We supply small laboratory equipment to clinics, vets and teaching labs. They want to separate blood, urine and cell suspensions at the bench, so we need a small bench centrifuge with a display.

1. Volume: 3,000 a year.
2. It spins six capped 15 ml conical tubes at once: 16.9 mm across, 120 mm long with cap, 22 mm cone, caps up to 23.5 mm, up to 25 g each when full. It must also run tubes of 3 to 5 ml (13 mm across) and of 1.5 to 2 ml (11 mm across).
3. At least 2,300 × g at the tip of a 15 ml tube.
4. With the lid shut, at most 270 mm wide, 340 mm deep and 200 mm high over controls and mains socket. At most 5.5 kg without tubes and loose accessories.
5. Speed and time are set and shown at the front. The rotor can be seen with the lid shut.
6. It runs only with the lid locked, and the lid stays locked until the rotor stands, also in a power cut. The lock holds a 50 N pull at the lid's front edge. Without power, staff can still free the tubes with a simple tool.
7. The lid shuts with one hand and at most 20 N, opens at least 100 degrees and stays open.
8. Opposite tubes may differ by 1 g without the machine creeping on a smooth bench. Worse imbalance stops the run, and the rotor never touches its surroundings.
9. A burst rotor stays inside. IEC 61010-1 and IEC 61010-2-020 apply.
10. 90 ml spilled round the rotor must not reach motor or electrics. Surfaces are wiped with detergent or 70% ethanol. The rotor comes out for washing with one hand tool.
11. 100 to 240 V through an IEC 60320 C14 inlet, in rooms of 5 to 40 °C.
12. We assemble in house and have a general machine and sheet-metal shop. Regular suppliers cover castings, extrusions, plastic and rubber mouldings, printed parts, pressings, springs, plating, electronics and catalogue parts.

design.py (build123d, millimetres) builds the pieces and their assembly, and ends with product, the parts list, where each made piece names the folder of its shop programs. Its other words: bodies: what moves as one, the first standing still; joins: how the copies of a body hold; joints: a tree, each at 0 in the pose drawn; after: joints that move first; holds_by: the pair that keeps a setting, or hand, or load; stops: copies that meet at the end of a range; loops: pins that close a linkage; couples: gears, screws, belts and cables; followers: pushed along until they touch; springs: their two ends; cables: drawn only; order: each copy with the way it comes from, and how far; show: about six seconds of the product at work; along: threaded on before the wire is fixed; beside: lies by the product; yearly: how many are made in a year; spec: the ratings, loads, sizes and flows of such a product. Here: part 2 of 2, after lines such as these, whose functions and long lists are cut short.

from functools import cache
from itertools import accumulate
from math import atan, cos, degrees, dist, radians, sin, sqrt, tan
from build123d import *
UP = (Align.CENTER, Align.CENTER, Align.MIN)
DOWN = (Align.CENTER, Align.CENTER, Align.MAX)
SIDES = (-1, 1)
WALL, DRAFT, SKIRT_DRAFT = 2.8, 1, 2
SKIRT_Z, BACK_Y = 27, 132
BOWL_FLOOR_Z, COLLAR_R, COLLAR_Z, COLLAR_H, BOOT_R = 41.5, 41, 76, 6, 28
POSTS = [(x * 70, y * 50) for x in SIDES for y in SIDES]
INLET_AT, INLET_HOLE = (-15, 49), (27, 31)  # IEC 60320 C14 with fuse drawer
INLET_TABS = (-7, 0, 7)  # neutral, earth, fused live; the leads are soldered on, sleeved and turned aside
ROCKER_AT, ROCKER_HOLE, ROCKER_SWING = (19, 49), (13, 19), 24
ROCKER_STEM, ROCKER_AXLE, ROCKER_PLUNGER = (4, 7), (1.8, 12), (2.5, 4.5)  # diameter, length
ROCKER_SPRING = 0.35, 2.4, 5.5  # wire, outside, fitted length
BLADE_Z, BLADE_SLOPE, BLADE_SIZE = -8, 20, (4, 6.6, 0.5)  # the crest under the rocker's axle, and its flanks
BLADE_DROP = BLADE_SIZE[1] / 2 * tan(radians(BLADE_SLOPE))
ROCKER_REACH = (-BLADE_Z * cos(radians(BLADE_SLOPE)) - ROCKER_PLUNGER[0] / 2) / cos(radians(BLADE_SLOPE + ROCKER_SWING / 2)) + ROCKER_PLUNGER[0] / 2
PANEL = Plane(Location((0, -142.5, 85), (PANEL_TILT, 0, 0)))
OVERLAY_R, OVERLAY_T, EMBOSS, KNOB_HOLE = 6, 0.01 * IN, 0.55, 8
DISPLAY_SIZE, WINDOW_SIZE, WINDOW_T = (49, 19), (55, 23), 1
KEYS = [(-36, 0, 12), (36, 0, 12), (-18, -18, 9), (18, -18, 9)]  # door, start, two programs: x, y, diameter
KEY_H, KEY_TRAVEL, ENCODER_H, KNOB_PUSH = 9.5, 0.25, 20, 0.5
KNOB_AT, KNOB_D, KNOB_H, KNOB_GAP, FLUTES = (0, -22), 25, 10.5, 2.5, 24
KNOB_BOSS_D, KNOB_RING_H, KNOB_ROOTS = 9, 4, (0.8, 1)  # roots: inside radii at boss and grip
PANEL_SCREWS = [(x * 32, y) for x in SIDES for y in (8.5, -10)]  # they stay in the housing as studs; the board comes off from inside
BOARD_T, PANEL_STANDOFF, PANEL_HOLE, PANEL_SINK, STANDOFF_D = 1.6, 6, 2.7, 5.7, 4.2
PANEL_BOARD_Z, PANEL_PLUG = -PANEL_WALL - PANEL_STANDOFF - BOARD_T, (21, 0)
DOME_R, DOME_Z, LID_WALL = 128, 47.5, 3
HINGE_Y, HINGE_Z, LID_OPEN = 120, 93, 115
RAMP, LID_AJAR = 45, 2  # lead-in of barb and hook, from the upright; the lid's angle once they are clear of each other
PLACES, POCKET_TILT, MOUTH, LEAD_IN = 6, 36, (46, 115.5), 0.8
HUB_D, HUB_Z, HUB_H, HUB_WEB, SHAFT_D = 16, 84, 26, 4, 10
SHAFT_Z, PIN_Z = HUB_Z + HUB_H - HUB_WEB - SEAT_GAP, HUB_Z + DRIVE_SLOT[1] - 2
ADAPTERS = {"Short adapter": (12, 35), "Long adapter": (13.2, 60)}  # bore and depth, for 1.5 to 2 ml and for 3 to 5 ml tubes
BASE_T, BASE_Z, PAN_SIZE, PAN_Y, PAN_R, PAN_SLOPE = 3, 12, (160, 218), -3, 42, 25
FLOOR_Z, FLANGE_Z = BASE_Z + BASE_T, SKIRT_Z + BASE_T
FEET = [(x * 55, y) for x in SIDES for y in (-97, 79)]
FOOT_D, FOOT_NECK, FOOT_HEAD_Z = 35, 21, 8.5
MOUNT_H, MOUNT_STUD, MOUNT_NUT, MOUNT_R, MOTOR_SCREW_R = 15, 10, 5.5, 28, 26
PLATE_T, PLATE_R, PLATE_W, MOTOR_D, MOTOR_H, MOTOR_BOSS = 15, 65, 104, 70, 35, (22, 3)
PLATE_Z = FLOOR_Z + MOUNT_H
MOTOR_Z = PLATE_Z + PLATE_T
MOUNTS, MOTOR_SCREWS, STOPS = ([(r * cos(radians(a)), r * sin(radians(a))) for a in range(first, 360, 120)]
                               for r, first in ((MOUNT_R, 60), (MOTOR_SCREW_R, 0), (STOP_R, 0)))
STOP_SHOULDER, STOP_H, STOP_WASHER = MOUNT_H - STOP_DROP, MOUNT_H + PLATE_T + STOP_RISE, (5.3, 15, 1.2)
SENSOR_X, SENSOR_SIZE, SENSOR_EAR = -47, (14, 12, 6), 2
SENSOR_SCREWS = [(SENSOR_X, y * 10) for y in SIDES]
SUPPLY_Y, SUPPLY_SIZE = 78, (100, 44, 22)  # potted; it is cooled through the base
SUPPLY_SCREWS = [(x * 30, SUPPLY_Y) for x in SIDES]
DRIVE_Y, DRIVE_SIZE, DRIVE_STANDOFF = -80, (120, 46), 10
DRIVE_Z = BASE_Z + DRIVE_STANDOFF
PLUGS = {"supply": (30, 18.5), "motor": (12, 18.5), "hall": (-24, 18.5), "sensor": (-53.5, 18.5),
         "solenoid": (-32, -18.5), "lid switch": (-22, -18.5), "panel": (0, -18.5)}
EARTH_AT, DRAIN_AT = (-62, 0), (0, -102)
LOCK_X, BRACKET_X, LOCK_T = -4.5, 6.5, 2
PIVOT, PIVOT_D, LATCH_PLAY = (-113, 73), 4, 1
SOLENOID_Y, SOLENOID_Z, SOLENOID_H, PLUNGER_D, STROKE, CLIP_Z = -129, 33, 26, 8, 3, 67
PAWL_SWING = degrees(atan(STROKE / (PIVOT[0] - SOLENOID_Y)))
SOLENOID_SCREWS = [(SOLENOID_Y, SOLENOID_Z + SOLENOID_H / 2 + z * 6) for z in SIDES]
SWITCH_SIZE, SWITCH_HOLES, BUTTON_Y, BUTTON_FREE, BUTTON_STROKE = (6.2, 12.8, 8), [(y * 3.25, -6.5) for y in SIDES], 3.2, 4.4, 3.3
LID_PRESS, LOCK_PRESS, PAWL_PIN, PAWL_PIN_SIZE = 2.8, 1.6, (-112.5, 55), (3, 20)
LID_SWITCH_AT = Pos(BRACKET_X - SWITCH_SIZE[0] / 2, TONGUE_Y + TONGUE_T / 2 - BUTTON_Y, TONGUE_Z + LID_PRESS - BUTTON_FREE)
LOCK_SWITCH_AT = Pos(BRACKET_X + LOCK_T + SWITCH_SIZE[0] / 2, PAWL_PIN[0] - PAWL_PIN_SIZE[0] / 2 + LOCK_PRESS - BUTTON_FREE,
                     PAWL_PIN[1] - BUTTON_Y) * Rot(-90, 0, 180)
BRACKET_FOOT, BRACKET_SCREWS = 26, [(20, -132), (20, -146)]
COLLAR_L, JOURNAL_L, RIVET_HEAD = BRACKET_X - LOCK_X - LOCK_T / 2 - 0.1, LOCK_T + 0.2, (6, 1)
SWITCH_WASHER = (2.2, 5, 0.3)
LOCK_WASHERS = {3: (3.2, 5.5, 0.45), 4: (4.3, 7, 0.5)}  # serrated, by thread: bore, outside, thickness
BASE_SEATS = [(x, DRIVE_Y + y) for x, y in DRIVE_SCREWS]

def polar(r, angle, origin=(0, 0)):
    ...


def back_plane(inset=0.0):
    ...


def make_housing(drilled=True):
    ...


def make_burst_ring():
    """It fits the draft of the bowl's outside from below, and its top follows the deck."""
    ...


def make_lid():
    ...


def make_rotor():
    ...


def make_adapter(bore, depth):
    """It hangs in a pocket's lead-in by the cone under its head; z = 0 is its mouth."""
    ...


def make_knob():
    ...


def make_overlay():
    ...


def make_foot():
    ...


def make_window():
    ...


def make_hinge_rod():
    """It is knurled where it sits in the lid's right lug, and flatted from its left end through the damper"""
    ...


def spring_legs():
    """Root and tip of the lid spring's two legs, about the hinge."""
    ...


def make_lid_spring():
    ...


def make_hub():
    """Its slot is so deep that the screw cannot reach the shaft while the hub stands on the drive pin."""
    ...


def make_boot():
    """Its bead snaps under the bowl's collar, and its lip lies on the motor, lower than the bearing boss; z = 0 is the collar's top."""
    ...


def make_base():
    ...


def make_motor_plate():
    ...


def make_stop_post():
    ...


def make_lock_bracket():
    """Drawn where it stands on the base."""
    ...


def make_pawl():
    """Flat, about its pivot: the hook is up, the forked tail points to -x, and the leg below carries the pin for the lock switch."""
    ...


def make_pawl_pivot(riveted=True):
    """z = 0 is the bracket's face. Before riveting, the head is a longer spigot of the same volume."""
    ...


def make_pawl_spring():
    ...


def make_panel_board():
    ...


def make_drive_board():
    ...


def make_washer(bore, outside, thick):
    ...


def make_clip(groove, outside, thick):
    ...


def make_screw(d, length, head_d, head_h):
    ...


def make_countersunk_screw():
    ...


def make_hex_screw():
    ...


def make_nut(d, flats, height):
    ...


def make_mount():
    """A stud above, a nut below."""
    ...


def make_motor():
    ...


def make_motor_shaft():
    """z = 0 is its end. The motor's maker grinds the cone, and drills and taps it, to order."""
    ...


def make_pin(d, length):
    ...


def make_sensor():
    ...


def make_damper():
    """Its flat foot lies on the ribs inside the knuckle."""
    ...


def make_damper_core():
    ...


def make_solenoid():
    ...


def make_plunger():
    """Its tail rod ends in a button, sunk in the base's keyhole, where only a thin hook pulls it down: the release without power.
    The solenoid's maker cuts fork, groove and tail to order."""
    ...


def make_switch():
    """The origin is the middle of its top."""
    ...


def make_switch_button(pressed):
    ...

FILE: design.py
def make_supply():
    """Its mains leads leave on the left."""
    with BuildPart() as supply:
        Box(*SUPPLY_SIZE, align=UP)
        fillet(supply.edges().filter_by(Axis.Z), 5)
        with Locations([(x, 0) for x, _ in SUPPLY_SCREWS]):
            Cylinder(1.5, 6.5, align=UP, mode=Mode.SUBTRACT)
    return supply.part


def make_earth_lug():
    with BuildPart() as lug:
        Cylinder(4, 0.8, align=UP)
        with Locations((0, 7.5)):
            Box(3, 8, 0.8, align=UP)
        Cylinder(2.15, 0.8, align=UP, mode=Mode.SUBTRACT)
    return lug.part


def snap_in(hole, depth):
    """Bezel, body and two barbs of a part that snaps into the back wall; z = 0 is the wall's face."""
    w, h = hole
    with BuildPart() as body:
        Box(w + 3, h + 3, 2, align=UP)
        Box(w - 0.2, h - 0.2, depth, align=DOWN)
        with BuildSketch(Plane.YZ):
            Polygon((-h / 2 - 0.5, -WALL), (1 - h / 2, -WALL - 6), (h / 2 - 1, -WALL - 6), (h / 2 + 0.5, -WALL), align=None)
        extrude(amount=3, both=True)
    return body.part


def make_inlet():
    body = snap_in(INLET_HOLE, 18)
    with BuildPart() as inlet:
        add(body)
        with BuildSketch(Plane.XY.offset(2)) as mouth:  # IEC 60320 C14
            with Locations((0, -5.5)):
                Rectangle(24.5, 16.5)
            chamfer(mouth.vertices().group_by(Axis.Y)[0], 5)
            with Locations((-7, -3.5), (7, -3.5), (0, -7.5)):
                Rectangle(2, 4, mode=Mode.SUBTRACT)
        extrude(amount=-17, mode=Mode.SUBTRACT)
        with Locations((0, 10, 2)):  # fuse drawer
            Box(22, 9, 0.8, align=UP)
        with Locations([(x, 10, -18) for x in INLET_TABS]):
            Box(0.8, 4.8, 6, align=DOWN)
    return inlet.part


def make_mains_switch():
    """The walls of its well stop the rocker's stem at both ends."""
    body, (stem_d, stem_l), lean = snap_in(ROCKER_HOLE, 11), ROCKER_STEM, radians(ROCKER_SWING / 2)
    with BuildPart() as switch:
        add(body)
        with Locations((0, 0, 2)):
            Box(10.2, 16.6, 7, align=DOWN, mode=Mode.SUBTRACT)
        Box(stem_d + 0.4, stem_d * cos(lean) + 2 * stem_l * sin(lean), BLADE_DROP + BLADE_SIZE[2] - BLADE_Z, align=DOWN, mode=Mode.SUBTRACT)
        Cylinder(ROCKER_AXLE[0] / 2 + 0.03, ROCKER_AXLE[1] + 0.2, rotation=(0, 90, 0), mode=Mode.SUBTRACT)
        with Locations((0, -3.5, -11), (0, 3.5, -11)):
            Box(4.8, 0.8, 6, align=DOWN)
    return switch.part


def make_rocker():
    with BuildPart() as rocker:
        with BuildSketch(Plane.YZ):
            Polygon((-7.2, -1), (7.2, -1), (7.2, 4), (0, 3), (-7.2, 4), align=None)
        extrude(amount=5.05, both=True)
        Cylinder(ROCKER_AXLE[0] / 2, ROCKER_AXLE[1], rotation=(0, 90, 0))
        Cylinder(ROCKER_STEM[0] / 2, ROCKER_STEM[1], align=DOWN)
        with Locations((0, 0, -ROCKER_REACH)):
            Cylinder(ROCKER_PLUNGER[0] / 2 + 0.05, ROCKER_PLUNGER[1] + ROCKER_SPRING[2], align=UP, mode=Mode.SUBTRACT)
    return rocker.part


def make_rocker_plunger():
    """z = 0 is its back, where the spring bears."""
    d, length = ROCKER_PLUNGER
    with BuildPart() as plunger:
        Cylinder(d / 2, length - d / 2, align=DOWN)
        with Locations((0, 0, d / 2 - length)):
            Sphere(d / 2)
    return plunger.part


def make_rocker_spring():
    wire, outside, length = ROCKER_SPRING
    return make_washer(outside - 2 * wire, outside, length)


def make_contact_blade():
    width, length, thick = BLADE_SIZE
    top = [(length / 2, -BLADE_DROP), (0, 0), (-length / 2, -BLADE_DROP)]
    with BuildPart() as blade:
        with BuildSketch(Plane.YZ):
            Polygon(*top, *((y, z - thick) for y, z in top[::-1]), align=None)
        extrude(amount=width / 2, both=True)
    return blade.part


def make_display():
    return Box(56, 24, PANEL_STANDOFF - 0.5, align=UP)


def make_key_switch():
    with BuildPart() as switch:
        Box(6, 6, 3.6, align=UP)
        with Locations((0, 0, 2 - KEY_TRAVEL)):
            Cylinder(1.8, 3, align=UP, mode=Mode.SUBTRACT)
    return switch.part


def make_key_stem():
    return Pos(Z=2) * Cylinder(1.75, KEY_H - 2, align=UP)


def make_encoder():
    with BuildPart() as encoder:
        Box(12, 12, 4.5, align=UP)
        Cylinder(3.5, 9.5, align=UP)
        with Locations((0, 0, 3 - KNOB_PUSH)):
            Cylinder(3.03, 8, align=UP, mode=Mode.SUBTRACT)
    return encoder.part


def make_encoder_shaft():
    with BuildPart() as shaft, Locations((0, 0, ENCODER_H)):
        Cylinder(3, ENCODER_H - 3, align=DOWN)
        with Locations((3, 0)):
            Box(3, 6, 10, align=DOWN, mode=Mode.SUBTRACT)
    return shaft.part


FLIP, TO_RIGHT, TO_LEFT = Rot(X=180), Rot(Y=90), Rot(Y=-90)
FOOT_SCREW = Pos(Z=FOOT_HEAD_Z) * FLIP
HINGE = Pos(0, HINGE_Y, HINGE_Z)
FACE = PANEL.location
ON_BOARD = FACE * Pos(Z=PANEL_BOARD_Z + BOARD_T)
INLET, ROCKER = (back_plane().location * Pos(x, SKIRT_Z - z) for x, z in (INLET_AT, ROCKER_AT))
ROCKER_OFF = ROCKER * Rot(X=ROCKER_SWING / 2)
TOGGLE = ROCKER_OFF * Pos(Z=ROCKER_PLUNGER[1] - ROCKER_REACH)
SOLENOID = Pos(LOCK_X, SOLENOID_Y, SOLENOID_Z)
SWITCH_SEATS = [place * Pos(-SWITCH_SIZE[0] / 2, *hole) * TO_LEFT for place in (LID_SWITCH_AT, LOCK_SWITCH_AT) for hole in SWITCH_HOLES]
PAWL_PIVOT = Pos(BRACKET_X, *PIVOT) * TO_LEFT
ADAPTERS_X, ADAPTERS_Y = [24 * k for k in range(PLACES)], (174, 152)  # the two sets stand on the bench behind the machine

if __name__ == "__main__":
    foot, foot_screw, mount, stop_post, switch = make_foot(), make_hex_screw(), make_mount(), make_stop_post(), make_switch()
    key_switch, key_stem, panel_screw = make_key_switch(), make_key_stem(), make_countersunk_screw()
    m2x8, m3x6, m3x8 = make_screw(2, 8, 4, 1.6), make_screw(3, 6, 5.6, 2.4), make_screw(3, 8, 5.6, 2.4)
    m4x6, m4x8, m4x20 = (make_screw(4, length, 8, 3.1) for length in (6, 8, 20))
    m5x35, tapping, washer = make_screw(5, 35, 9.5, 3.7), make_screw(4.2, 16, 8, 3.5), {d: make_washer(*size) for d, size in LOCK_WASHERS.items()}
    panel_spacer, panel_nut = make_nut(2.5, 5, PANEL_STANDOFF), make_nut(2.5, 5, 2)
    drive_standoff, stop_washer, switch_washer = make_washer(3, STANDOFF_D, DRIVE_STANDOFF), make_washer(*STOP_WASHER), make_washer(*SWITCH_WASHER)
    short_adapter, long_adapter = (make_adapter(*size) for size in ADAPTERS.values())
    assembly = Compound(children=[
        Location() * make_housing(),  # Housing-1
        Location() * make_burst_ring(),  # Burst ring-1
        Location() * make_lid(),  # Lid-1
        HINGE * make_hinge_rod(),  # Hinge rod-1
        HINGE * make_lid_spring(),  # Lid spring-1
        Location() * make_damper(),  # Damper-1
        HINGE * make_damper_core(),  # Damper core-1
        Location() * make_base(),  # Base-1
        *[Pos(at) * foot for at in FEET],  # Foot
        *[Pos(at) * FOOT_SCREW * foot_screw for at in FEET],  # Foot screw
        *[Pos(*at, BASE_Z) * FLIP * tapping for at in POSTS],  # Housing screw
        *[Pos(*at, FLOOR_Z) * mount for at in MOUNTS],  # Mount
        *[Pos(*at, BASE_Z) * FLIP * washer[4] for at in MOUNTS],  # Mount washer
        *[Pos(*at, BASE_Z - LOCK_WASHERS[4][2]) * FLIP * m4x8 for at in MOUNTS],  # Mount screw
        *[Pos(*at, FLOOR_Z) * stop_post for at in STOPS],  # Stop post
        *[Pos(*at, FLOOR_Z + STOP_H) * stop_washer for at in STOPS],  # Stop washer
        *[Pos(*at, FLOOR_Z + STOP_H + STOP_WASHER[2]) * m5x35 for at in STOPS],  # Stop screw
        Pos(SENSOR_X, 0, MOTOR_Z) * make_sensor(),  # Imbalance sensor-1
        *[Pos(*at, MOTOR_Z + SENSOR_EAR) * m3x8 for at in SENSOR_SCREWS],  # Sensor screw
        Pos(Z=PLATE_Z) * make_motor_plate(),  # Motor plate-1
        *[Pos(*at, PLATE_Z) * FLIP * washer[4] for at in MOTOR_SCREWS],  # Motor washer
        *[Pos(*at, PLATE_Z - LOCK_WASHERS[4][2]) * FLIP * m4x20 for at in MOTOR_SCREWS],  # Motor screw
        Pos(Z=MOTOR_Z) * make_motor(),  # Motor-1
        Pos(Z=SHAFT_Z) * make_motor_shaft(),  # Motor shaft-1
        Pos(-HUB_D / 2, 0, PIN_Z) * TO_RIGHT * make_pin(3, HUB_D),  # Drive pin-1
        Pos(Z=COLLAR_Z) * make_boot(),  # Boot-1
        Location() * make_rotor(),  # Rotor-1
        Pos(Z=HUB_Z) * make_hub(),  # Hub-1
        Pos(Z=HUB_Z + HUB_H) * make_washer(5.3, 10, 1),  # Rotor washer-1
        Pos(Z=HUB_Z + HUB_H + 1) * make_screw(5, 12, 8.5, 5),  # Rotor screw-1
        Location() * make_lock_bracket(),  # Lock bracket-1
        *[Pos(*at, FLANGE_Z + LOCK_T) * m4x6 for at in BRACKET_SCREWS],  # Bracket screw
        PAWL_PIVOT * make_pawl_pivot(),  # Pawl pivot-1
        Pos(LOCK_X - LOCK_T / 2, *PIVOT) * Plane.YZ.location * make_pawl(),  # Pawl-1
        Pos(LOCK_X - LOCK_T / 2, *PAWL_PIN) * TO_RIGHT * make_pin(*PAWL_PIN_SIZE),  # Pawl pin-1
        PAWL_PIVOT * Pos(Z=COLLAR_L + JOURNAL_L) * make_clip(3.2, 7, 0.6),  # Pawl clip-1
        SOLENOID * make_solenoid(),  # Solenoid-1
        SOLENOID * make_plunger(),  # Plunger-1
        SOLENOID * Pos(Z=SOLENOID_H) * make_pawl_spring(),  # Pawl spring-1
        Pos(LOCK_X, SOLENOID_Y, CLIP_Z) * make_clip(6, 12, 0.7),  # Plunger clip-1
        *[Pos(BRACKET_X + LOCK_T, *at) * TO_RIGHT * washer[3] for at in SOLENOID_SCREWS],  # Solenoid washer
        *[Pos(BRACKET_X + LOCK_T + LOCK_WASHERS[3][2], *at) * TO_RIGHT * m3x6 for at in SOLENOID_SCREWS],  # Solenoid screw
        LID_SWITCH_AT * switch,  # Lid switch-1
        LID_SWITCH_AT * make_switch_button(LID_PRESS),  # Switch button-1
        LOCK_SWITCH_AT * switch,  # Lock switch-1
        LOCK_SWITCH_AT * make_switch_button(LOCK_PRESS),  # Lock button-1
        *[seat * switch_washer for seat in SWITCH_SEATS],  # Switch washer
        *[seat * Pos(Z=SWITCH_WASHER[2]) * m2x8 for seat in SWITCH_SEATS],  # Switch screw
        FACE * make_overlay(),  # Overlay-1
        FACE * Pos(Z=-WINDOW_T) * make_window(),  # Window-1
        FACE * Pos(*KNOB_AT, KNOB_GAP) * make_knob(),  # Knob-1
        FACE * Pos(*KNOB_AT, KNOB_GAP) * make_washer(KNOB_BOSS_D, KNOB_BOSS_D + 0.8, KNOB_RING_H),  # Knob ring-1
        FACE * Pos(Z=PANEL_BOARD_Z) * make_panel_board(),  # Panel board-1
        *[ON_BOARD * Pos(at) * panel_spacer for at in PANEL_SCREWS],  # Panel standoff
        *[FACE * Pos(*at, PANEL_BOARD_Z) * FLIP * panel_nut for at in PANEL_SCREWS],  # Panel nut
        *[FACE * Pos(at) * panel_screw for at in PANEL_SCREWS],  # Panel screw
        ON_BOARD * make_display(),  # Display-1
        ON_BOARD * Pos(KNOB_AT) * make_encoder(),  # Encoder-1
        ON_BOARD * Pos(KNOB_AT) * make_encoder_shaft(),  # Encoder shaft-1
        *[ON_BOARD * Pos(x, y) * key_switch for x, y, _ in KEYS],  # Key switch
        *[ON_BOARD * Pos(x, y) * key_stem for x, y, _ in KEYS],  # Key stem
        Pos(0, DRIVE_Y, DRIVE_Z) * make_drive_board(),  # Drive board-1
        *[Pos(*at, BASE_Z) * drive_standoff for at in BASE_SEATS],  # Drive standoff
        *[Pos(*at, DRIVE_Z + BOARD_T) * m3x6 for at in BASE_SEATS],  # Board screw
        Pos(0, SUPPLY_Y, FLOOR_Z) * make_supply(),  # Power supply-1
        *[Pos(*at, BASE_Z) * FLIP * m3x8 for at in SUPPLY_SCREWS],  # Supply screw
        Pos(*EARTH_AT, FLOOR_Z) * make_earth_lug(),  # Earth lug-1
        Pos(*EARTH_AT, FLOOR_Z + 0.8) * m4x6,  # Earth screw-1
        INLET * make_inlet(),  # Mains inlet-1
        ROCKER * make_mains_switch(),  # Mains switch-1
        ROCKER * Pos(Z=BLADE_Z) * make_contact_blade(),  # Contact blade-1
        ROCKER_OFF * make_rocker(),  # Rocker-1
        TOGGLE * make_rocker_plunger(),  # Rocker plunger-1
        TOGGLE * make_rocker_spring(),  # Rocker spring-1
        *[Pos(x, ADAPTERS_Y[0]) * FLIP * short_adapter for x in ADAPTERS_X],  # Short adapter
        *[Pos(x, ADAPTERS_Y[1]) * FLIP * long_adapter for x in ADAPTERS_X],  # Long adapter
    ])


def copies(name, count):
    return [f"{name}-{k + 1}" for k in range(count)]


def at(place, *point):
    return list((place * Pos(*point)).position)


def put(names, way, travel, **more):
    return {"put": [names] if isinstance(names, str) else names, "from": list(way), "travel": travel, **more}


def made(name, material, finish, **more):
    return {name: {"folder": name.lower().replace(" ", "_"), "material": material, "finish": finish, **more}}


def thread(d, pitch, start, end, male=False):
    return {"male": male, "d": d, "pitch": pitch, "from": list(start), "to": list(end)}


def lead(colour, d, *points):
    """A wire through (point, direction) pairs."""
    return {"d": d, "finish": colour + " plastic", "through": [["frame", list(point), list(way)] for point, way in points]}


def plug(name, dx=0.0):
    """A lead comes down on a plug of the drive board."""
    return (PLUGS[name][0] + dx, DRIVE_Y + PLUGS[name][1], DRIVE_Z + BOARD_T), BELOW


def outlet(side, dy):
    """Where a mains lead (-1) or an output lead (1) leaves the supply."""
    return side * SUPPLY_SIZE[0] / 2, SUPPLY_Y + dy, FLOOR_Z + SUPPLY_SIZE[2] / 2


def pole(switch, side):
    return at(switch, 0, side * 5, -SWITCH_SIZE[2] - 2.5)


def over(name, dx, way):
    """The bow of a lead that comes to a plug along y."""
    x, y, z = plug(name, dx)[0]
    return (x, y - 6 * way[1], z + 12), way


def act(name, joint, move, grip, point, by, curve):
    return {"act": name, "joint": joint, "from": move[0], "to": move[1], "grip": grip, "at": point, "hold": "Housing-1",
            "by": by, "curve": curve, "source": "worked"}


def press(k):
    return act("key press", KEY_NAMES[k], (0, KEY_TRAVEL), f"Key stem-{k + 1}", at(FACE, *KEYS[k][:2], EMBOSS + OVERLAY_T),
               ["snap dome of the bought switch", "dome of the overlay"], [[0, 0.5], [0.12, 3.3], [0.2, 3.1], [0.25, 4.6]])


def tube(name, curve):
    return {"act": name, "mate": "tube 15", "hold": "Rotor-1", "by": ["weight of the tube"], "curve": curve, "source": "worked"}


ABOVE, BELOW, FRONT, BACK, LEFT, RIGHT = (0, 0, 1), (0, 0, -1), (0, -1, 0), (0, 1, 0), (-1, 0, 0), (1, 0, 0)
OUTWARD, INWARD = list(PANEL.z_dir), list(-PANEL.z_dir)
KEY_NAMES = ["door key", "start key", "program key 1", "program key 2"]
MOTOR = "brushless DC motor 24 V 50 W 5000 rpm with Hall sensors and thermistor"
SOLENOID_UNIT, LID_SWITCH = "push-pull solenoid 26 x 25 x 22, 24 V 24 W pulsed, 8 N at 3 mm", "sealed long-stroke microswitch IP67 with leads, 30 V 0.1 A, 1.5 N, makes at 0.8 of 3.3 mm"
ENCODER, KEY = "rotary encoder EC11, 20 detents, with push switch", "tact switch 6 x 6 x 9.5, 1.6 N"
MAINS_SWITCH = "rocker switch 250 V 6 A, 5 N, toggle spring 3 N/mm, free length 7.2"
DAMPER = "rotary damper 9 x 17 for a flatted 4 mm shaft, silicone oil, 0.2 N m at 20 rpm"
NEUTRAL_TAB, EARTH_TAB, LIVE_TAB = (at(INLET, x, 10, -24) for x in INLET_TABS)
CROWN = [0, 0, DOME_Z + DOME_R]

product = {
    "name": "Low-speed bench centrifuge, 6 x 15 ml",
    "yearly": 3000,
    "pieces": {
        **made("Housing", "ABS V0", "white plastic"),
        **made("Burst ring", "steel DC01", "zinc steel"),
        **made("Lid", "PC", "#002f9a clear"),
        **made("Hinge rod", "alloy steel 42CrMo4", "yellow zinc steel"),
        **made("Lid spring", "spring steel", "zinc steel"),
        **made("Base", "steel DC01", "zinc steel"),
        **made("Foot", "rubber NBR", "#70747a rubber"),
        **made("Motor plate", "mild steel S235", "zinc steel"),
        **made("Stop post", "free-cutting steel 11SMnPb30", "zinc steel"),
        **made("Boot", "rubber EPDM", "black rubber"),
        **made("Rotor", "PP-GF30", "#1c1c1e plastic"),
        **made("Short adapter", "PP medical", "#1c1c1e plastic"),
        **made("Long adapter", "PP medical", "#1c1c1e plastic"),
        **made("Hub", "brass C360", "brass"),
        **made("Lock bracket", "mild steel S235", "zinc steel"),
        **made("Pawl pivot", "mild steel S235", "zinc steel", set=True),
        **made("Pawl", "stainless steel 304", "stainless steel"),
        **made("Pawl spring", "spring steel", "zinc steel"),
        **made("Overlay", "PC", "#0a7cc0 plastic"),
        **made("Window", "PC", "clear"),
        **made("Knob", "ABS", "white plastic"),
        **made("Panel board", "FR4", "green plastic"),
        **made("Drive board", "FR4", "green plastic"),
        "Motor": {"bought": MOTOR, "finish": "black paint", "material": "steel", "grams": 560,
                  "threads": [thread(4, 0.7, (*p, 0), (*p, 8)) for p in MOTOR_SCREWS]},
        "Motor shaft": {"bought": MOTOR, "finish": "steel", "material": "steel", "grams": 32, "threads": [thread(5, 0.8, (0, 0, 0), (0, 0, -10))]},
        "Mount": {"bought": "rubber bobbin mount 15 x 15, M4 x 10 stud and M4 nut, 40 Shore A", "finish": "black rubber", "material": "rubber NR", "grams": 7,
                  "threads": [thread(4, 0.7, (0, 0, 0), (0, 0, MOUNT_NUT)), thread(4, 0.7, (0, 0, MOUNT_H), (0, 0, MOUNT_H + MOUNT_STUD), True)]},
        "Imbalance sensor": {"bought": "potted accelerometer 3 g, 5 V, analogue output", "finish": "black plastic", "material": "PBT", "grams": 3},
        "Damper": {"bought": DAMPER, "finish": "white plastic", "material": "acetal (POM)", "grams": 1.5},
        "Damper core": {"bought": DAMPER, "finish": "white plastic", "material": "acetal (POM)", "grams": 0.5},
        "Solenoid": {"bought": SOLENOID_UNIT, "finish": "zinc steel", "material": "steel", "grams": 75,
                     "threads": [thread(3, 0.5, (11, 0, z - SOLENOID_Z), (6, 0, z - SOLENOID_Z)) for _, z in SOLENOID_SCREWS]},
        "Plunger": {"bought": SOLENOID_UNIT, "finish": "steel", "material": "steel", "grams": 14},
        **{name: {"bought": LID_SWITCH, "finish": "black plastic", "material": "PBT", "grams": 0.7} for name in ("Lid switch", "Lock switch")},
        **{name: {"bought": LID_SWITCH, "finish": "red plastic", "material": "PBT", "grams": 0.02} for name in ("Switch button", "Lock button")},
        "Display": {"bought": "segment LCD module 56 x 24 with backlight and I2C driver, 5 V 0.15 W", "finish": "#4a4e4c plastic", "material": "glass", "grams": 12},
        "Encoder": {"bought": ENCODER, "finish": "steel", "material": "zinc", "grams": 3},
        "Encoder shaft": {"bought": ENCODER, "finish": "aluminium", "material": "aluminium", "grams": 1.2},
        "Key switch": {"bought": KEY, "finish": "black plastic", "material": "PA6", "grams": 0.3},
        "Key stem": {"bought": KEY, "finish": "black plastic", "material": "PA6", "grams": 0.1},
        "Power supply": {"bought": "potted power supply IP67 with leads, 100-240 V to 24 V 65 W, class II, overload protected", "finish": "black plastic",
                         "material": "PBT", "grams": 190, "threads": [thread(3, 0.5, (x, 0, 0), (x, 0, 6.5)) for x, _ in SUPPLY_SCREWS]},
        "Mains inlet": {"bought": "IEC 60320 C14 inlet 250 V 10 A with solder tags, fuse drawer and fuse 5 x 20 T2A", "finish": "black plastic", "material": "PA6", "grams": 14},
        "Mains switch": {"bought": MAINS_SWITCH, "finish": "black plastic", "material": "PA6", "grams": 3},
        "Rocker": {"bought": MAINS_SWITCH, "finish": "black plastic", "material": "PA6", "grams": 0.7},
        "Rocker plunger": {"bought": MAINS_SWITCH, "finish": "white plastic", "material": "PA6", "grams": 0.02},
        "Rocker spring": {"bought": MAINS_SWITCH, "finish": "steel", "material": "spring steel", "grams": 0.06},
        "Contact blade": {"bought": MAINS_SWITCH, "finish": "silver", "material": "brass", "grams": 0.11},
        "Earth lug": {"bought": "serrated ring terminal M4", "finish": "tin", "material": "brass", "grams": 0.4},
        "Drive pin": {"bought": "centre-grooved pin ISO 8742 3 x 16", "finish": "steel", "material": "steel", "grams": 0.9},
        "Pawl pin": {"bought": "half-length grooved pin ISO 8745 3 x 20, A2", "finish": "stainless steel", "material": "stainless steel 304", "grams": 1.1},
        "Knob ring": {"bought": "spring clamp ring 9 x 4 for push-on knobs", "finish": "blackened steel", "material": "spring steel", "grams": 0.4},
        "Panel standoff": {"bought": "hexagon spacer M2.5 x 6, tapped through", "finish": "brass", "material": "brass", "grams": 0.8,
                           "threads": [thread(2.5, 0.45, (0, 0, PANEL_STANDOFF), (0, 0, 0))]},
        "Stop washer": {"bought": "large washer ISO 7093 M5", "finish": "zinc steel", "material": "steel", "grams": 1.5},
        **{name: {"bought": f"serrated lock washer M{d}", "finish": "zinc steel", "material": "spring steel", "grams": d * d / 160}
           for name, d in (("Solenoid washer", 3), ("Motor washer", 4), ("Mount washer", 4))},
        **{name: {"bought": standard, "finish": "stainless steel", "material": "stainless steel 316"}
           for name, standard in (("Rotor screw", "ISO4762 M5x12"), ("Rotor washer", "ISO7089 M5"))},
        **{name: {"bought": standard} for name, standard in {
            "Foot screw": "ISO4017 M5x10", "Housing screw": "TAPPING 4.2x16", "Mount screw": "ISO7045 M4x8", "Stop screw": "ISO7045 M5x35",
            "Motor screw": "ISO7045 M4x20", "Sensor screw": "ISO7045 M3x8", "Bracket screw": "ISO7045 M4x6", "Pawl clip": "DIN6799 3.2",
            "Plunger clip": "DIN6799 6", "Solenoid screw": "ISO7045 M3x6", "Switch screw": "ISO7045 M2x8", "Switch washer": "ISO7089 M2",
            "Panel screw": "ISO10642 M2.5x16",
            "Panel nut": "ISO4032 M2.5", "Drive standoff": "STANDOFF M3x10", "Board screw": "ISO7045 M3x6", "Supply screw": "ISO7045 M3x8",
            "Earth screw": "ISO7045 M4x6"}.items()}},
    "beside": [copy for name in ADAPTERS for copy in copies(name, PLACES)],
    "bodies": {
        "frame": ["Base-1"], "lid": ["Lid-1", "Hinge rod-1", "Damper core-1"], "pawl": ["Pawl-1", "Pawl pin-1"],
        "plunger": ["Plunger-1", "Plunger clip-1"], "button": ["Switch button-1"], "lock button": ["Lock button-1"],
        "rotor": ["Motor shaft-1", "Drive pin-1", "Hub-1", "Rotor-1", "Rotor washer-1", "Rotor screw-1"],
        "knob": ["Encoder shaft-1", "Knob-1", "Knob ring-1"], "rocker": ["Rocker-1"], "rocker plunger": ["Rocker plunger-1"],
        **{f"stem {k + 1}": [stem] for k, stem in enumerate(copies("Key stem", 4))}},
    "joins": [
        ["Hinge rod-1", "Lid-1", "press"], ["Rotor-1", "Hub-1", "overmould"], ["Drive pin-1", "Motor shaft-1", "press"],
        ["Boot-1", "Housing-1", "snap"], ["Pawl pivot-1", "Lock bracket-1", "stake"], ["Pawl pin-1", "Pawl-1", "press"],
        ["Knob-1", "Encoder shaft-1", "press"], ["Knob ring-1", "Knob-1", "clamp"],
        ["Burst ring-1", "Housing-1", "glue"],
        ["Overlay-1", "Housing-1", "glue"], ["Window-1", "Overlay-1", "glue"],
        ["Mains inlet-1", "Housing-1", "snap"], ["Mains switch-1", "Housing-1", "snap"],
        *([foot, screw, "overmould"] for foot, screw in zip(copies("Foot", 4), copies("Foot screw", 4))),
        # The standoffs are clinched in the steel
        *([standoff, "Base-1", "press"] for standoff in copies("Drive standoff", 4)),
        *([part, "Panel board-1", "solder"] for part in ["Display-1", "Encoder-1", *copies("Key switch", 4)])],
    "joints": [
        {"name": "spin", "type": "hinge", "on": "frame", "moves": "rotor", "at": [0, 0, HUB_Z], "axis": ABOVE},
        {"name": "solenoid", "type": "slide", "on": "frame", "moves": "plunger", "at": at(SOLENOID, 0, 0, 0), "axis": BELOW, "range": [0, STROKE]},
        {"name": "pawl", "type": "hinge", "on": "frame", "moves": "pawl", "at": [LOCK_X, *PIVOT], "axis": RIGHT, "range": [0, PAWL_SWING]},
        # Only opening needs the solenoid: on closing, the ramps push the pawl aside. The latched lid rides LATCH_PLAY above
        # its stop, against the hook, and the open lid is held on its stop by the spring
        {"name": "lid", "type": "hinge", "on": "frame", "moves": "lid", "at": at(HINGE, 0, 0, 0), "axis": LEFT, "range": [0, LID_OPEN],
         "after": {"solenoid": STROKE}, "holds_by": ["Pawl-1", "Lid-1"]},
        *({"name": name, "type": "slide", "on": "frame", "moves": body, "at": at(place, 0, BUTTON_Y, 0), "axis": way, "range": [pressed - BUTTON_STROKE, pressed]}
          for name, body, place, way, pressed in (("lid switch", "button", LID_SWITCH_AT, ABOVE, LID_PRESS),
                                                  ("lock switch", "lock button", LOCK_SWITCH_AT, BACK, LOCK_PRESS))),
        {"name": "knob", "type": "turn-slide", "on": "frame", "moves": "knob", "at": at(FACE, *KNOB_AT, 0), "axis": INWARD, "range": [0, KNOB_PUSH],
         "holds_by": ["Encoder-1", "Encoder shaft-1"]},
        {"name": "mains", "type": "hinge", "on": "frame", "moves": "rocker", "at": at(ROCKER, 0, 0, 0), "axis": LEFT, "range": [0, ROCKER_SWING],
         "holds_by": ["Contact blade-1", "Rocker plunger-1"]},
        {"name": "toggle", "type": "slide", "on": "rocker", "moves": "rocker plunger", "at": at(TOGGLE, 0, 0, 0), "axis": list(Plane(TOGGLE).z_dir), "range": [0, 1]},
        *({"name": name, "type": "slide", "on": "frame", "moves": f"stem {k + 1}", "at": at(FACE, *KEYS[k][:2], 0), "axis": INWARD, "range": [0, KEY_TRAVEL]}
          for k, name in enumerate(KEY_NAMES))],
    "loops": [{"type": "slot", "between": ["pawl", "plunger"], "at": [LOCK_X, SOLENOID_Y, PIVOT[1]], "axis": RIGHT, "along": BACK}],
    # The plunger's pin works both ways in the pawl's fork: the solenoid draws the pawl back, and the closing lid squeezes the return spring
    "couples": [{"follows": "solenoid", "drive": "pawl", "ratio": STROKE / PAWL_SWING, "between": ["Plunger-1", "Pawl-1"]}],
    "followers": [{"joint": "pawl", "between": ["Pawl-1", "Lid-1"], "toward": -1},
                  {"joint": "lid switch", "between": ["Switch button-1", "Lid-1"], "toward": 1},
                  {"joint": "lock switch", "between": ["Lock button-1", "Pawl pin-1"], "toward": 1},
                  {"joint": "toggle", "between": ["Rocker plunger-1", "Contact blade-1"], "toward": -1}],
    "stops": [{"joint": "lid", "at": angle, "between": ["Lid-1", "Housing-1"]} for angle in (0, LID_OPEN)]
    + [{"joint": "solenoid", "at": travel, "between": ["Plunger-1", "Solenoid-1"]} for travel in (0, STROKE)]
    + [{"joint": "mains", "at": angle, "between": ["Rocker-1", "Mains switch-1"]} for angle in (0, ROCKER_SWING)],
    "springs": [
        {"copy": "Lid spring-1", "from": ["frame", at(HINGE, *spring_legs()[0][1])], "to": ["lid", at(HINGE, *spring_legs()[1][1])]},
        {"copy": "Pawl spring-1", "from": ["frame", at(SOLENOID, 0, 0, SOLENOID_H)], "to": ["plunger", [LOCK_X, SOLENOID_Y, CLIP_Z]]},
        {"copy": "Rocker spring-1", "from": ["rocker", at(TOGGLE, 0, 0, ROCKER_SPRING[2])], "to": ["rocker plunger", at(TOGGLE, 0, 0, 0)]}],

    # Leads from housing to base lie in loops, to be plugged while the housing is lifted
    "cables": [
        lead("brown", 2, (LIVE_TAB, FRONT), ((6, 107, 38), RIGHT), (at(ROCKER, 0, 3.5, -17), BACK)),
        lead("brown", 2, (at(ROCKER, 0, -3.5, -17), FRONT), ((45, 106, 50), RIGHT), ((62, 97, 38), BELOW), ((40, 103.5, 28), LEFT), ((-40, 103.5, 28), LEFT),
             ((-59, 92, 27), FRONT), (outlet(-1, 4), RIGHT)),
        lead("blue", 2, (NEUTRAL_TAB, FRONT), ((-52, 102, 43), LEFT), ((-76, 84, 38), BELOW), (outlet(-1, -4), RIGHT)),
        lead("green", 2, (EARTH_TAB, FRONT), ((-30, 103, 35), LEFT), ((-55, 106, 51), LEFT), ((-90, 72, 46), BELOW), ((-59, 56, 24), FRONT),
             ((EARTH_AT[0], EARTH_AT[1] + 11, FLOOR_Z + 0.8), FRONT)),
        *(lead(colour, 1.8, (outlet(1, dx), RIGHT), ((59 + dx, 62, 24), FRONT), ((33 + dx, 25, 21), FRONT), ((33 + dx, -40, 21), FRONT),
               ((PLUGS["supply"][0] + dx, -55, 27), ABOVE), ((PLUGS["supply"][0] + dx, -58.5, 34), FRONT), plug("supply", dx))
          for colour, dx in (("red", -2), ("black", 2))),
        *(lead(colour, 1.8, ((*polar(MOTOR_D / 2, 290 + 2 * dx), MOTOR_Z + 5), FRONT), ((PLUGS["motor"][0] + dx, -54, 50), FRONT), plug("motor", dx))
          for colour, dx in (("yellow", -2.5), ("white", 0), ("grey", 2.5))),
        lead("grey", 3.5, ((*polar(MOTOR_D / 2, 262), MOTOR_Z + 5), FRONT), ((-11, -55, 50), FRONT), plug("hall")),
        lead("grey", 2.5, ((SENSOR_X - SENSOR_SIZE[0] / 2, 0, MOTOR_Z + 3), LEFT), ((-57, -14, 48), FRONT), ((-51, -44, 46), FRONT), ((-53, -56, 34), FRONT), plug("sensor")),
        *(lead("red", 1.2, (at(SOLENOID, -11, -3 * dx, 8), LEFT), over("solenoid", dx, BACK), plug("solenoid", dx)) for dx in SIDES),
        # The switches' leads hang in a loop below the board's edge, so that drips from the latch slot fall to the drain
        lead("white", 1.2, (pole(LID_SWITCH_AT, -1), BELOW), ((3.4, -121, 68), BELOW), ((2, -107, 62), BELOW), ((-8, -108, 22), LEFT),
             over("lid switch", -1, BACK), plug("lid switch", -1)),
        lead("white", 1.2, (pole(LID_SWITCH_AT, 1), BELOW), ((3.6, -107.5, 70), BELOW), ((7.5, -108.5, 61.5), RIGHT), ((13, -122, 66), FRONT), ((12, -132, 60), BELOW), (pole(LOCK_SWITCH_AT, 1), BACK)),
        lead("white", 1.2, (pole(LOCK_SWITCH_AT, -1), FRONT), ((17, -128, 44), BACK), ((14, -112, 34), BELOW), ((-4, -109.5, 24), LEFT),
             over("lid switch", 1, BACK), plug("lid switch", 1)),
        lead("grey", 4, (at(FACE, *PANEL_PLUG, PANEL_BOARD_Z), INWARD), ((45, -118, 62), RIGHT), ((66, -110, 48), BELOW), ((40, -112, 37), LEFT),
             over("panel", 0, BACK), plug("panel"))],
    "order": [  # feet and rotor are moulded over screw and hub, feet and mounts are screwed in, and the lid is hung open and then shut
        put("Base-1", ABOVE, 50),
        put(copies("Drive standoff", 4), BELOW, 15),
        *(step for k in range(1, 5) for step in (
            {"group": f"foot {k}", "steps": [put(f"Foot screw-{k}", ABOVE, 20), put(f"Foot-{k}", BELOW, 20)]}, put(f"@foot {k}", BELOW, 20))),
        put("Drive board-1", ABOVE, 30), put(copies("Board screw", 4), ABOVE, 20),
        put("Power supply-1", ABOVE, 40), put(copies("Supply screw", 2), BELOW, 20),
        put("Earth lug-1", ABOVE, 30), put("Earth screw-1", ABOVE, 30),
        {"group": "drive", "steps": [
            put(["Motor-1", "Motor shaft-1"], ABOVE, 80), put("Drive pin-1", RIGHT, 20),
            put("Motor plate-1", BELOW, 20), put(copies("Motor washer", 3), BELOW, 20), put(copies("Motor screw", 3), BELOW, 25),
            put(copies("Mount", 3), BELOW, 20), put("Imbalance sensor-1", ABOVE, 40), put(copies("Sensor screw", 2), ABOVE, 40)]},
        put(copies("Stop post", 3), ABOVE, 20), put("@drive", ABOVE, 40), put(copies("Mount washer", 3), BELOW, 20), put(copies("Mount screw", 3), BELOW, 20),
        put(copies("Stop washer", 3), ABOVE, 40), put(copies("Stop screw", 3), ABOVE, 70),
        {"group": "lock", "steps": [
            put("Lock bracket-1", ABOVE, 20), put("Pawl pivot-1", LEFT, 20),
            put(["Lid switch-1", "Switch button-1"], LEFT, 20), put(copies("Switch washer", 2), LEFT, 20), put(copies("Switch screw", 2), LEFT, 20),
            {"group": "pawl", "steps": [put("Pawl-1", LEFT, 20), put("Pawl pin-1", LEFT, 22)]}, put("@pawl", LEFT, 25), put("Pawl clip-1", BELOW, 15),
            {"group": "actuator", "steps": [put(["Solenoid-1", "Plunger-1"], ABOVE, 20), put("Pawl spring-1", ABOVE, 25), put("Plunger clip-1", LEFT, 15)]},
            put("@actuator", FRONT, 40), put(copies("Solenoid washer", 2), RIGHT, 20), put(copies("Solenoid screw", 2), RIGHT, 20),
            put(["Lock switch-1", "Lock button-1"], RIGHT, 20), put(copies("Switch washer", 4)[2:], RIGHT, 20), put(copies("Switch screw", 4)[2:], RIGHT, 20)]},
        put("@lock", ABOVE, 30), put(copies("Bracket screw", 2), ABOVE, 60),
        {"group": "top", "steps": [
            put("Housing-1", ABOVE, 20), put("Burst ring-1", BELOW, 110), put(copies("Panel screw", 4), OUTWARD, 20), put(copies("Panel standoff", 4), INWARD, 15),
            {"group": "panel", "steps": [
                put("Panel board-1", OUTWARD, 20), put("Display-1", OUTWARD, 15),
                put(["Encoder-1", "Encoder shaft-1"], OUTWARD, 15), put(copies("Key switch", 4) + copies("Key stem", 4), OUTWARD, 15)]},
            {"put": ["@panel"], "path": [list(PANEL.z_dir * -16), [0, 0, -90]]},
            put(copies("Panel nut", 4), INWARD, 8), put("Window-1", OUTWARD, 15), put("Overlay-1", OUTWARD, 20),
            {"group": "knob", "steps": [put("Knob-1", OUTWARD, 20), put("Knob ring-1", INWARD, 10)]}, put("@knob", OUTWARD, 20),
            put("Mains inlet-1", BACK, 35), put(["Mains switch-1", "Contact blade-1", "Rocker-1", "Rocker spring-1", "Rocker plunger-1"], BACK, 25)]},
        put("@top", ABOVE, 110), put(copies("Housing screw", 4), BELOW, 25),
        put("Boot-1", ABOVE, 60),
        {"group": "rotor", "steps": [put("Hub-1", ABOVE, 30), put("Rotor-1", ABOVE, 80)]},
        put("@rotor", ABOVE, 90), put("Rotor washer-1", ABOVE, 20), put("Rotor screw-1", ABOVE, 30),
        put("Lid spring-1", BACK, 30), put(["Damper-1", "Damper core-1"], BACK, 30), put("Lid-1", ABOVE, 50), put("Hinge rod-1", RIGHT, 85),
        *(put(copies(name, PLACES), ABOVE, 20) for name in ADAPTERS)],
    "show": [
        {"move": {"pawl": PAWL_SWING}, "seconds": 0.3}, {"move": {"lid": LID_OPEN}, "seconds": 1.2}, {"move": {"pawl": 0}, "seconds": 0.2},
        {"move": {"spin": 60}, "seconds": 0.6}, {"move": {"lid": 0}, "seconds": 1.2}, {"move": {"knob.turn": 180}, "seconds": 0.6},
        {"light": True, "seconds": 0.2}, {"move": {"spin": 1860}, "seconds": 2.2, "steady": True}],
    "spec": {  # the size is the machine's, over knob and inlet; it takes 100 to 240 V
        "size": [240, 309, 176], "grams": 5400, "volts": 230, "watts": 70, "rpm": 5000, "rcf": 2600,
        "mates": [["Rotor-1", "tube 15 hole"]], "meets": ["water", "ethanol"], "range_c": [5, 40],
        "acts": [
            act("switch on", "mains", (0, ROCKER_SWING), "Rocker-1", at(ROCKER, 0, 5, 4.7), ["Rocker spring-1", ["Rocker plunger-1", "Contact blade-1"]],
                [[0, 4.7], [4, 4.6], [8, 4.3], [13, 0], [16, -1.9], [24, -2.4]]),
            press(0),
            # The door key has the solenoid hold the pawl back while the lid springs ajar
            act("open lid", "lid", (LID_AJAR, LID_OPEN), "Lid-1", CROWN, ["Lid spring-1", "oil of the bought damper"], [[LID_AJAR, -0.3], [15, -0.3], [60, -0.8], [115, -1.4]]),
            tube("tube into hole", [[0, -0.2], [81, -0.2], [82, 1]]),
            act("lid latch", "lid", (LID_OPEN, 0), "Lid-1", CROWN, ["Lid spring-1", "Pawl spring-1", ["Lid-1", "Pawl-1"], "springs of the bought switches", "oil of the bought damper"],
                [[115, 1.4], [60, 0.8], [1.7, 0.3], [1.65, 5], [1.4, 8], [1.2, 10.5], [1.1, 11.5], [1.05, 3], [0.7, 2], [0.25, 4.5], [0.2, 2.7], [0, 2.7]]),
            act("knob detent", "knob.turn", (0, 18), "Knob-1", at(FACE, KNOB_AT[0] + KNOB_D / 2, KNOB_AT[1], KNOB_GAP + 5), ["detent of the bought encoder"],
                [[0, 0], [5, 15], [9, 3], [14, -6], [18, 0]]),
            act("key press", "knob.slide", (0, KNOB_PUSH), "Knob-1", at(FACE, *KNOB_AT, KNOB_GAP + KNOB_H), ["push switch of the bought encoder"],
                [[0, 0], [0.3, 5], [0.45, 3], [0.5, 6]]),
            press(1),
            tube("tube from hole", [[0, 0.3], [82, 0.2]])]},
}
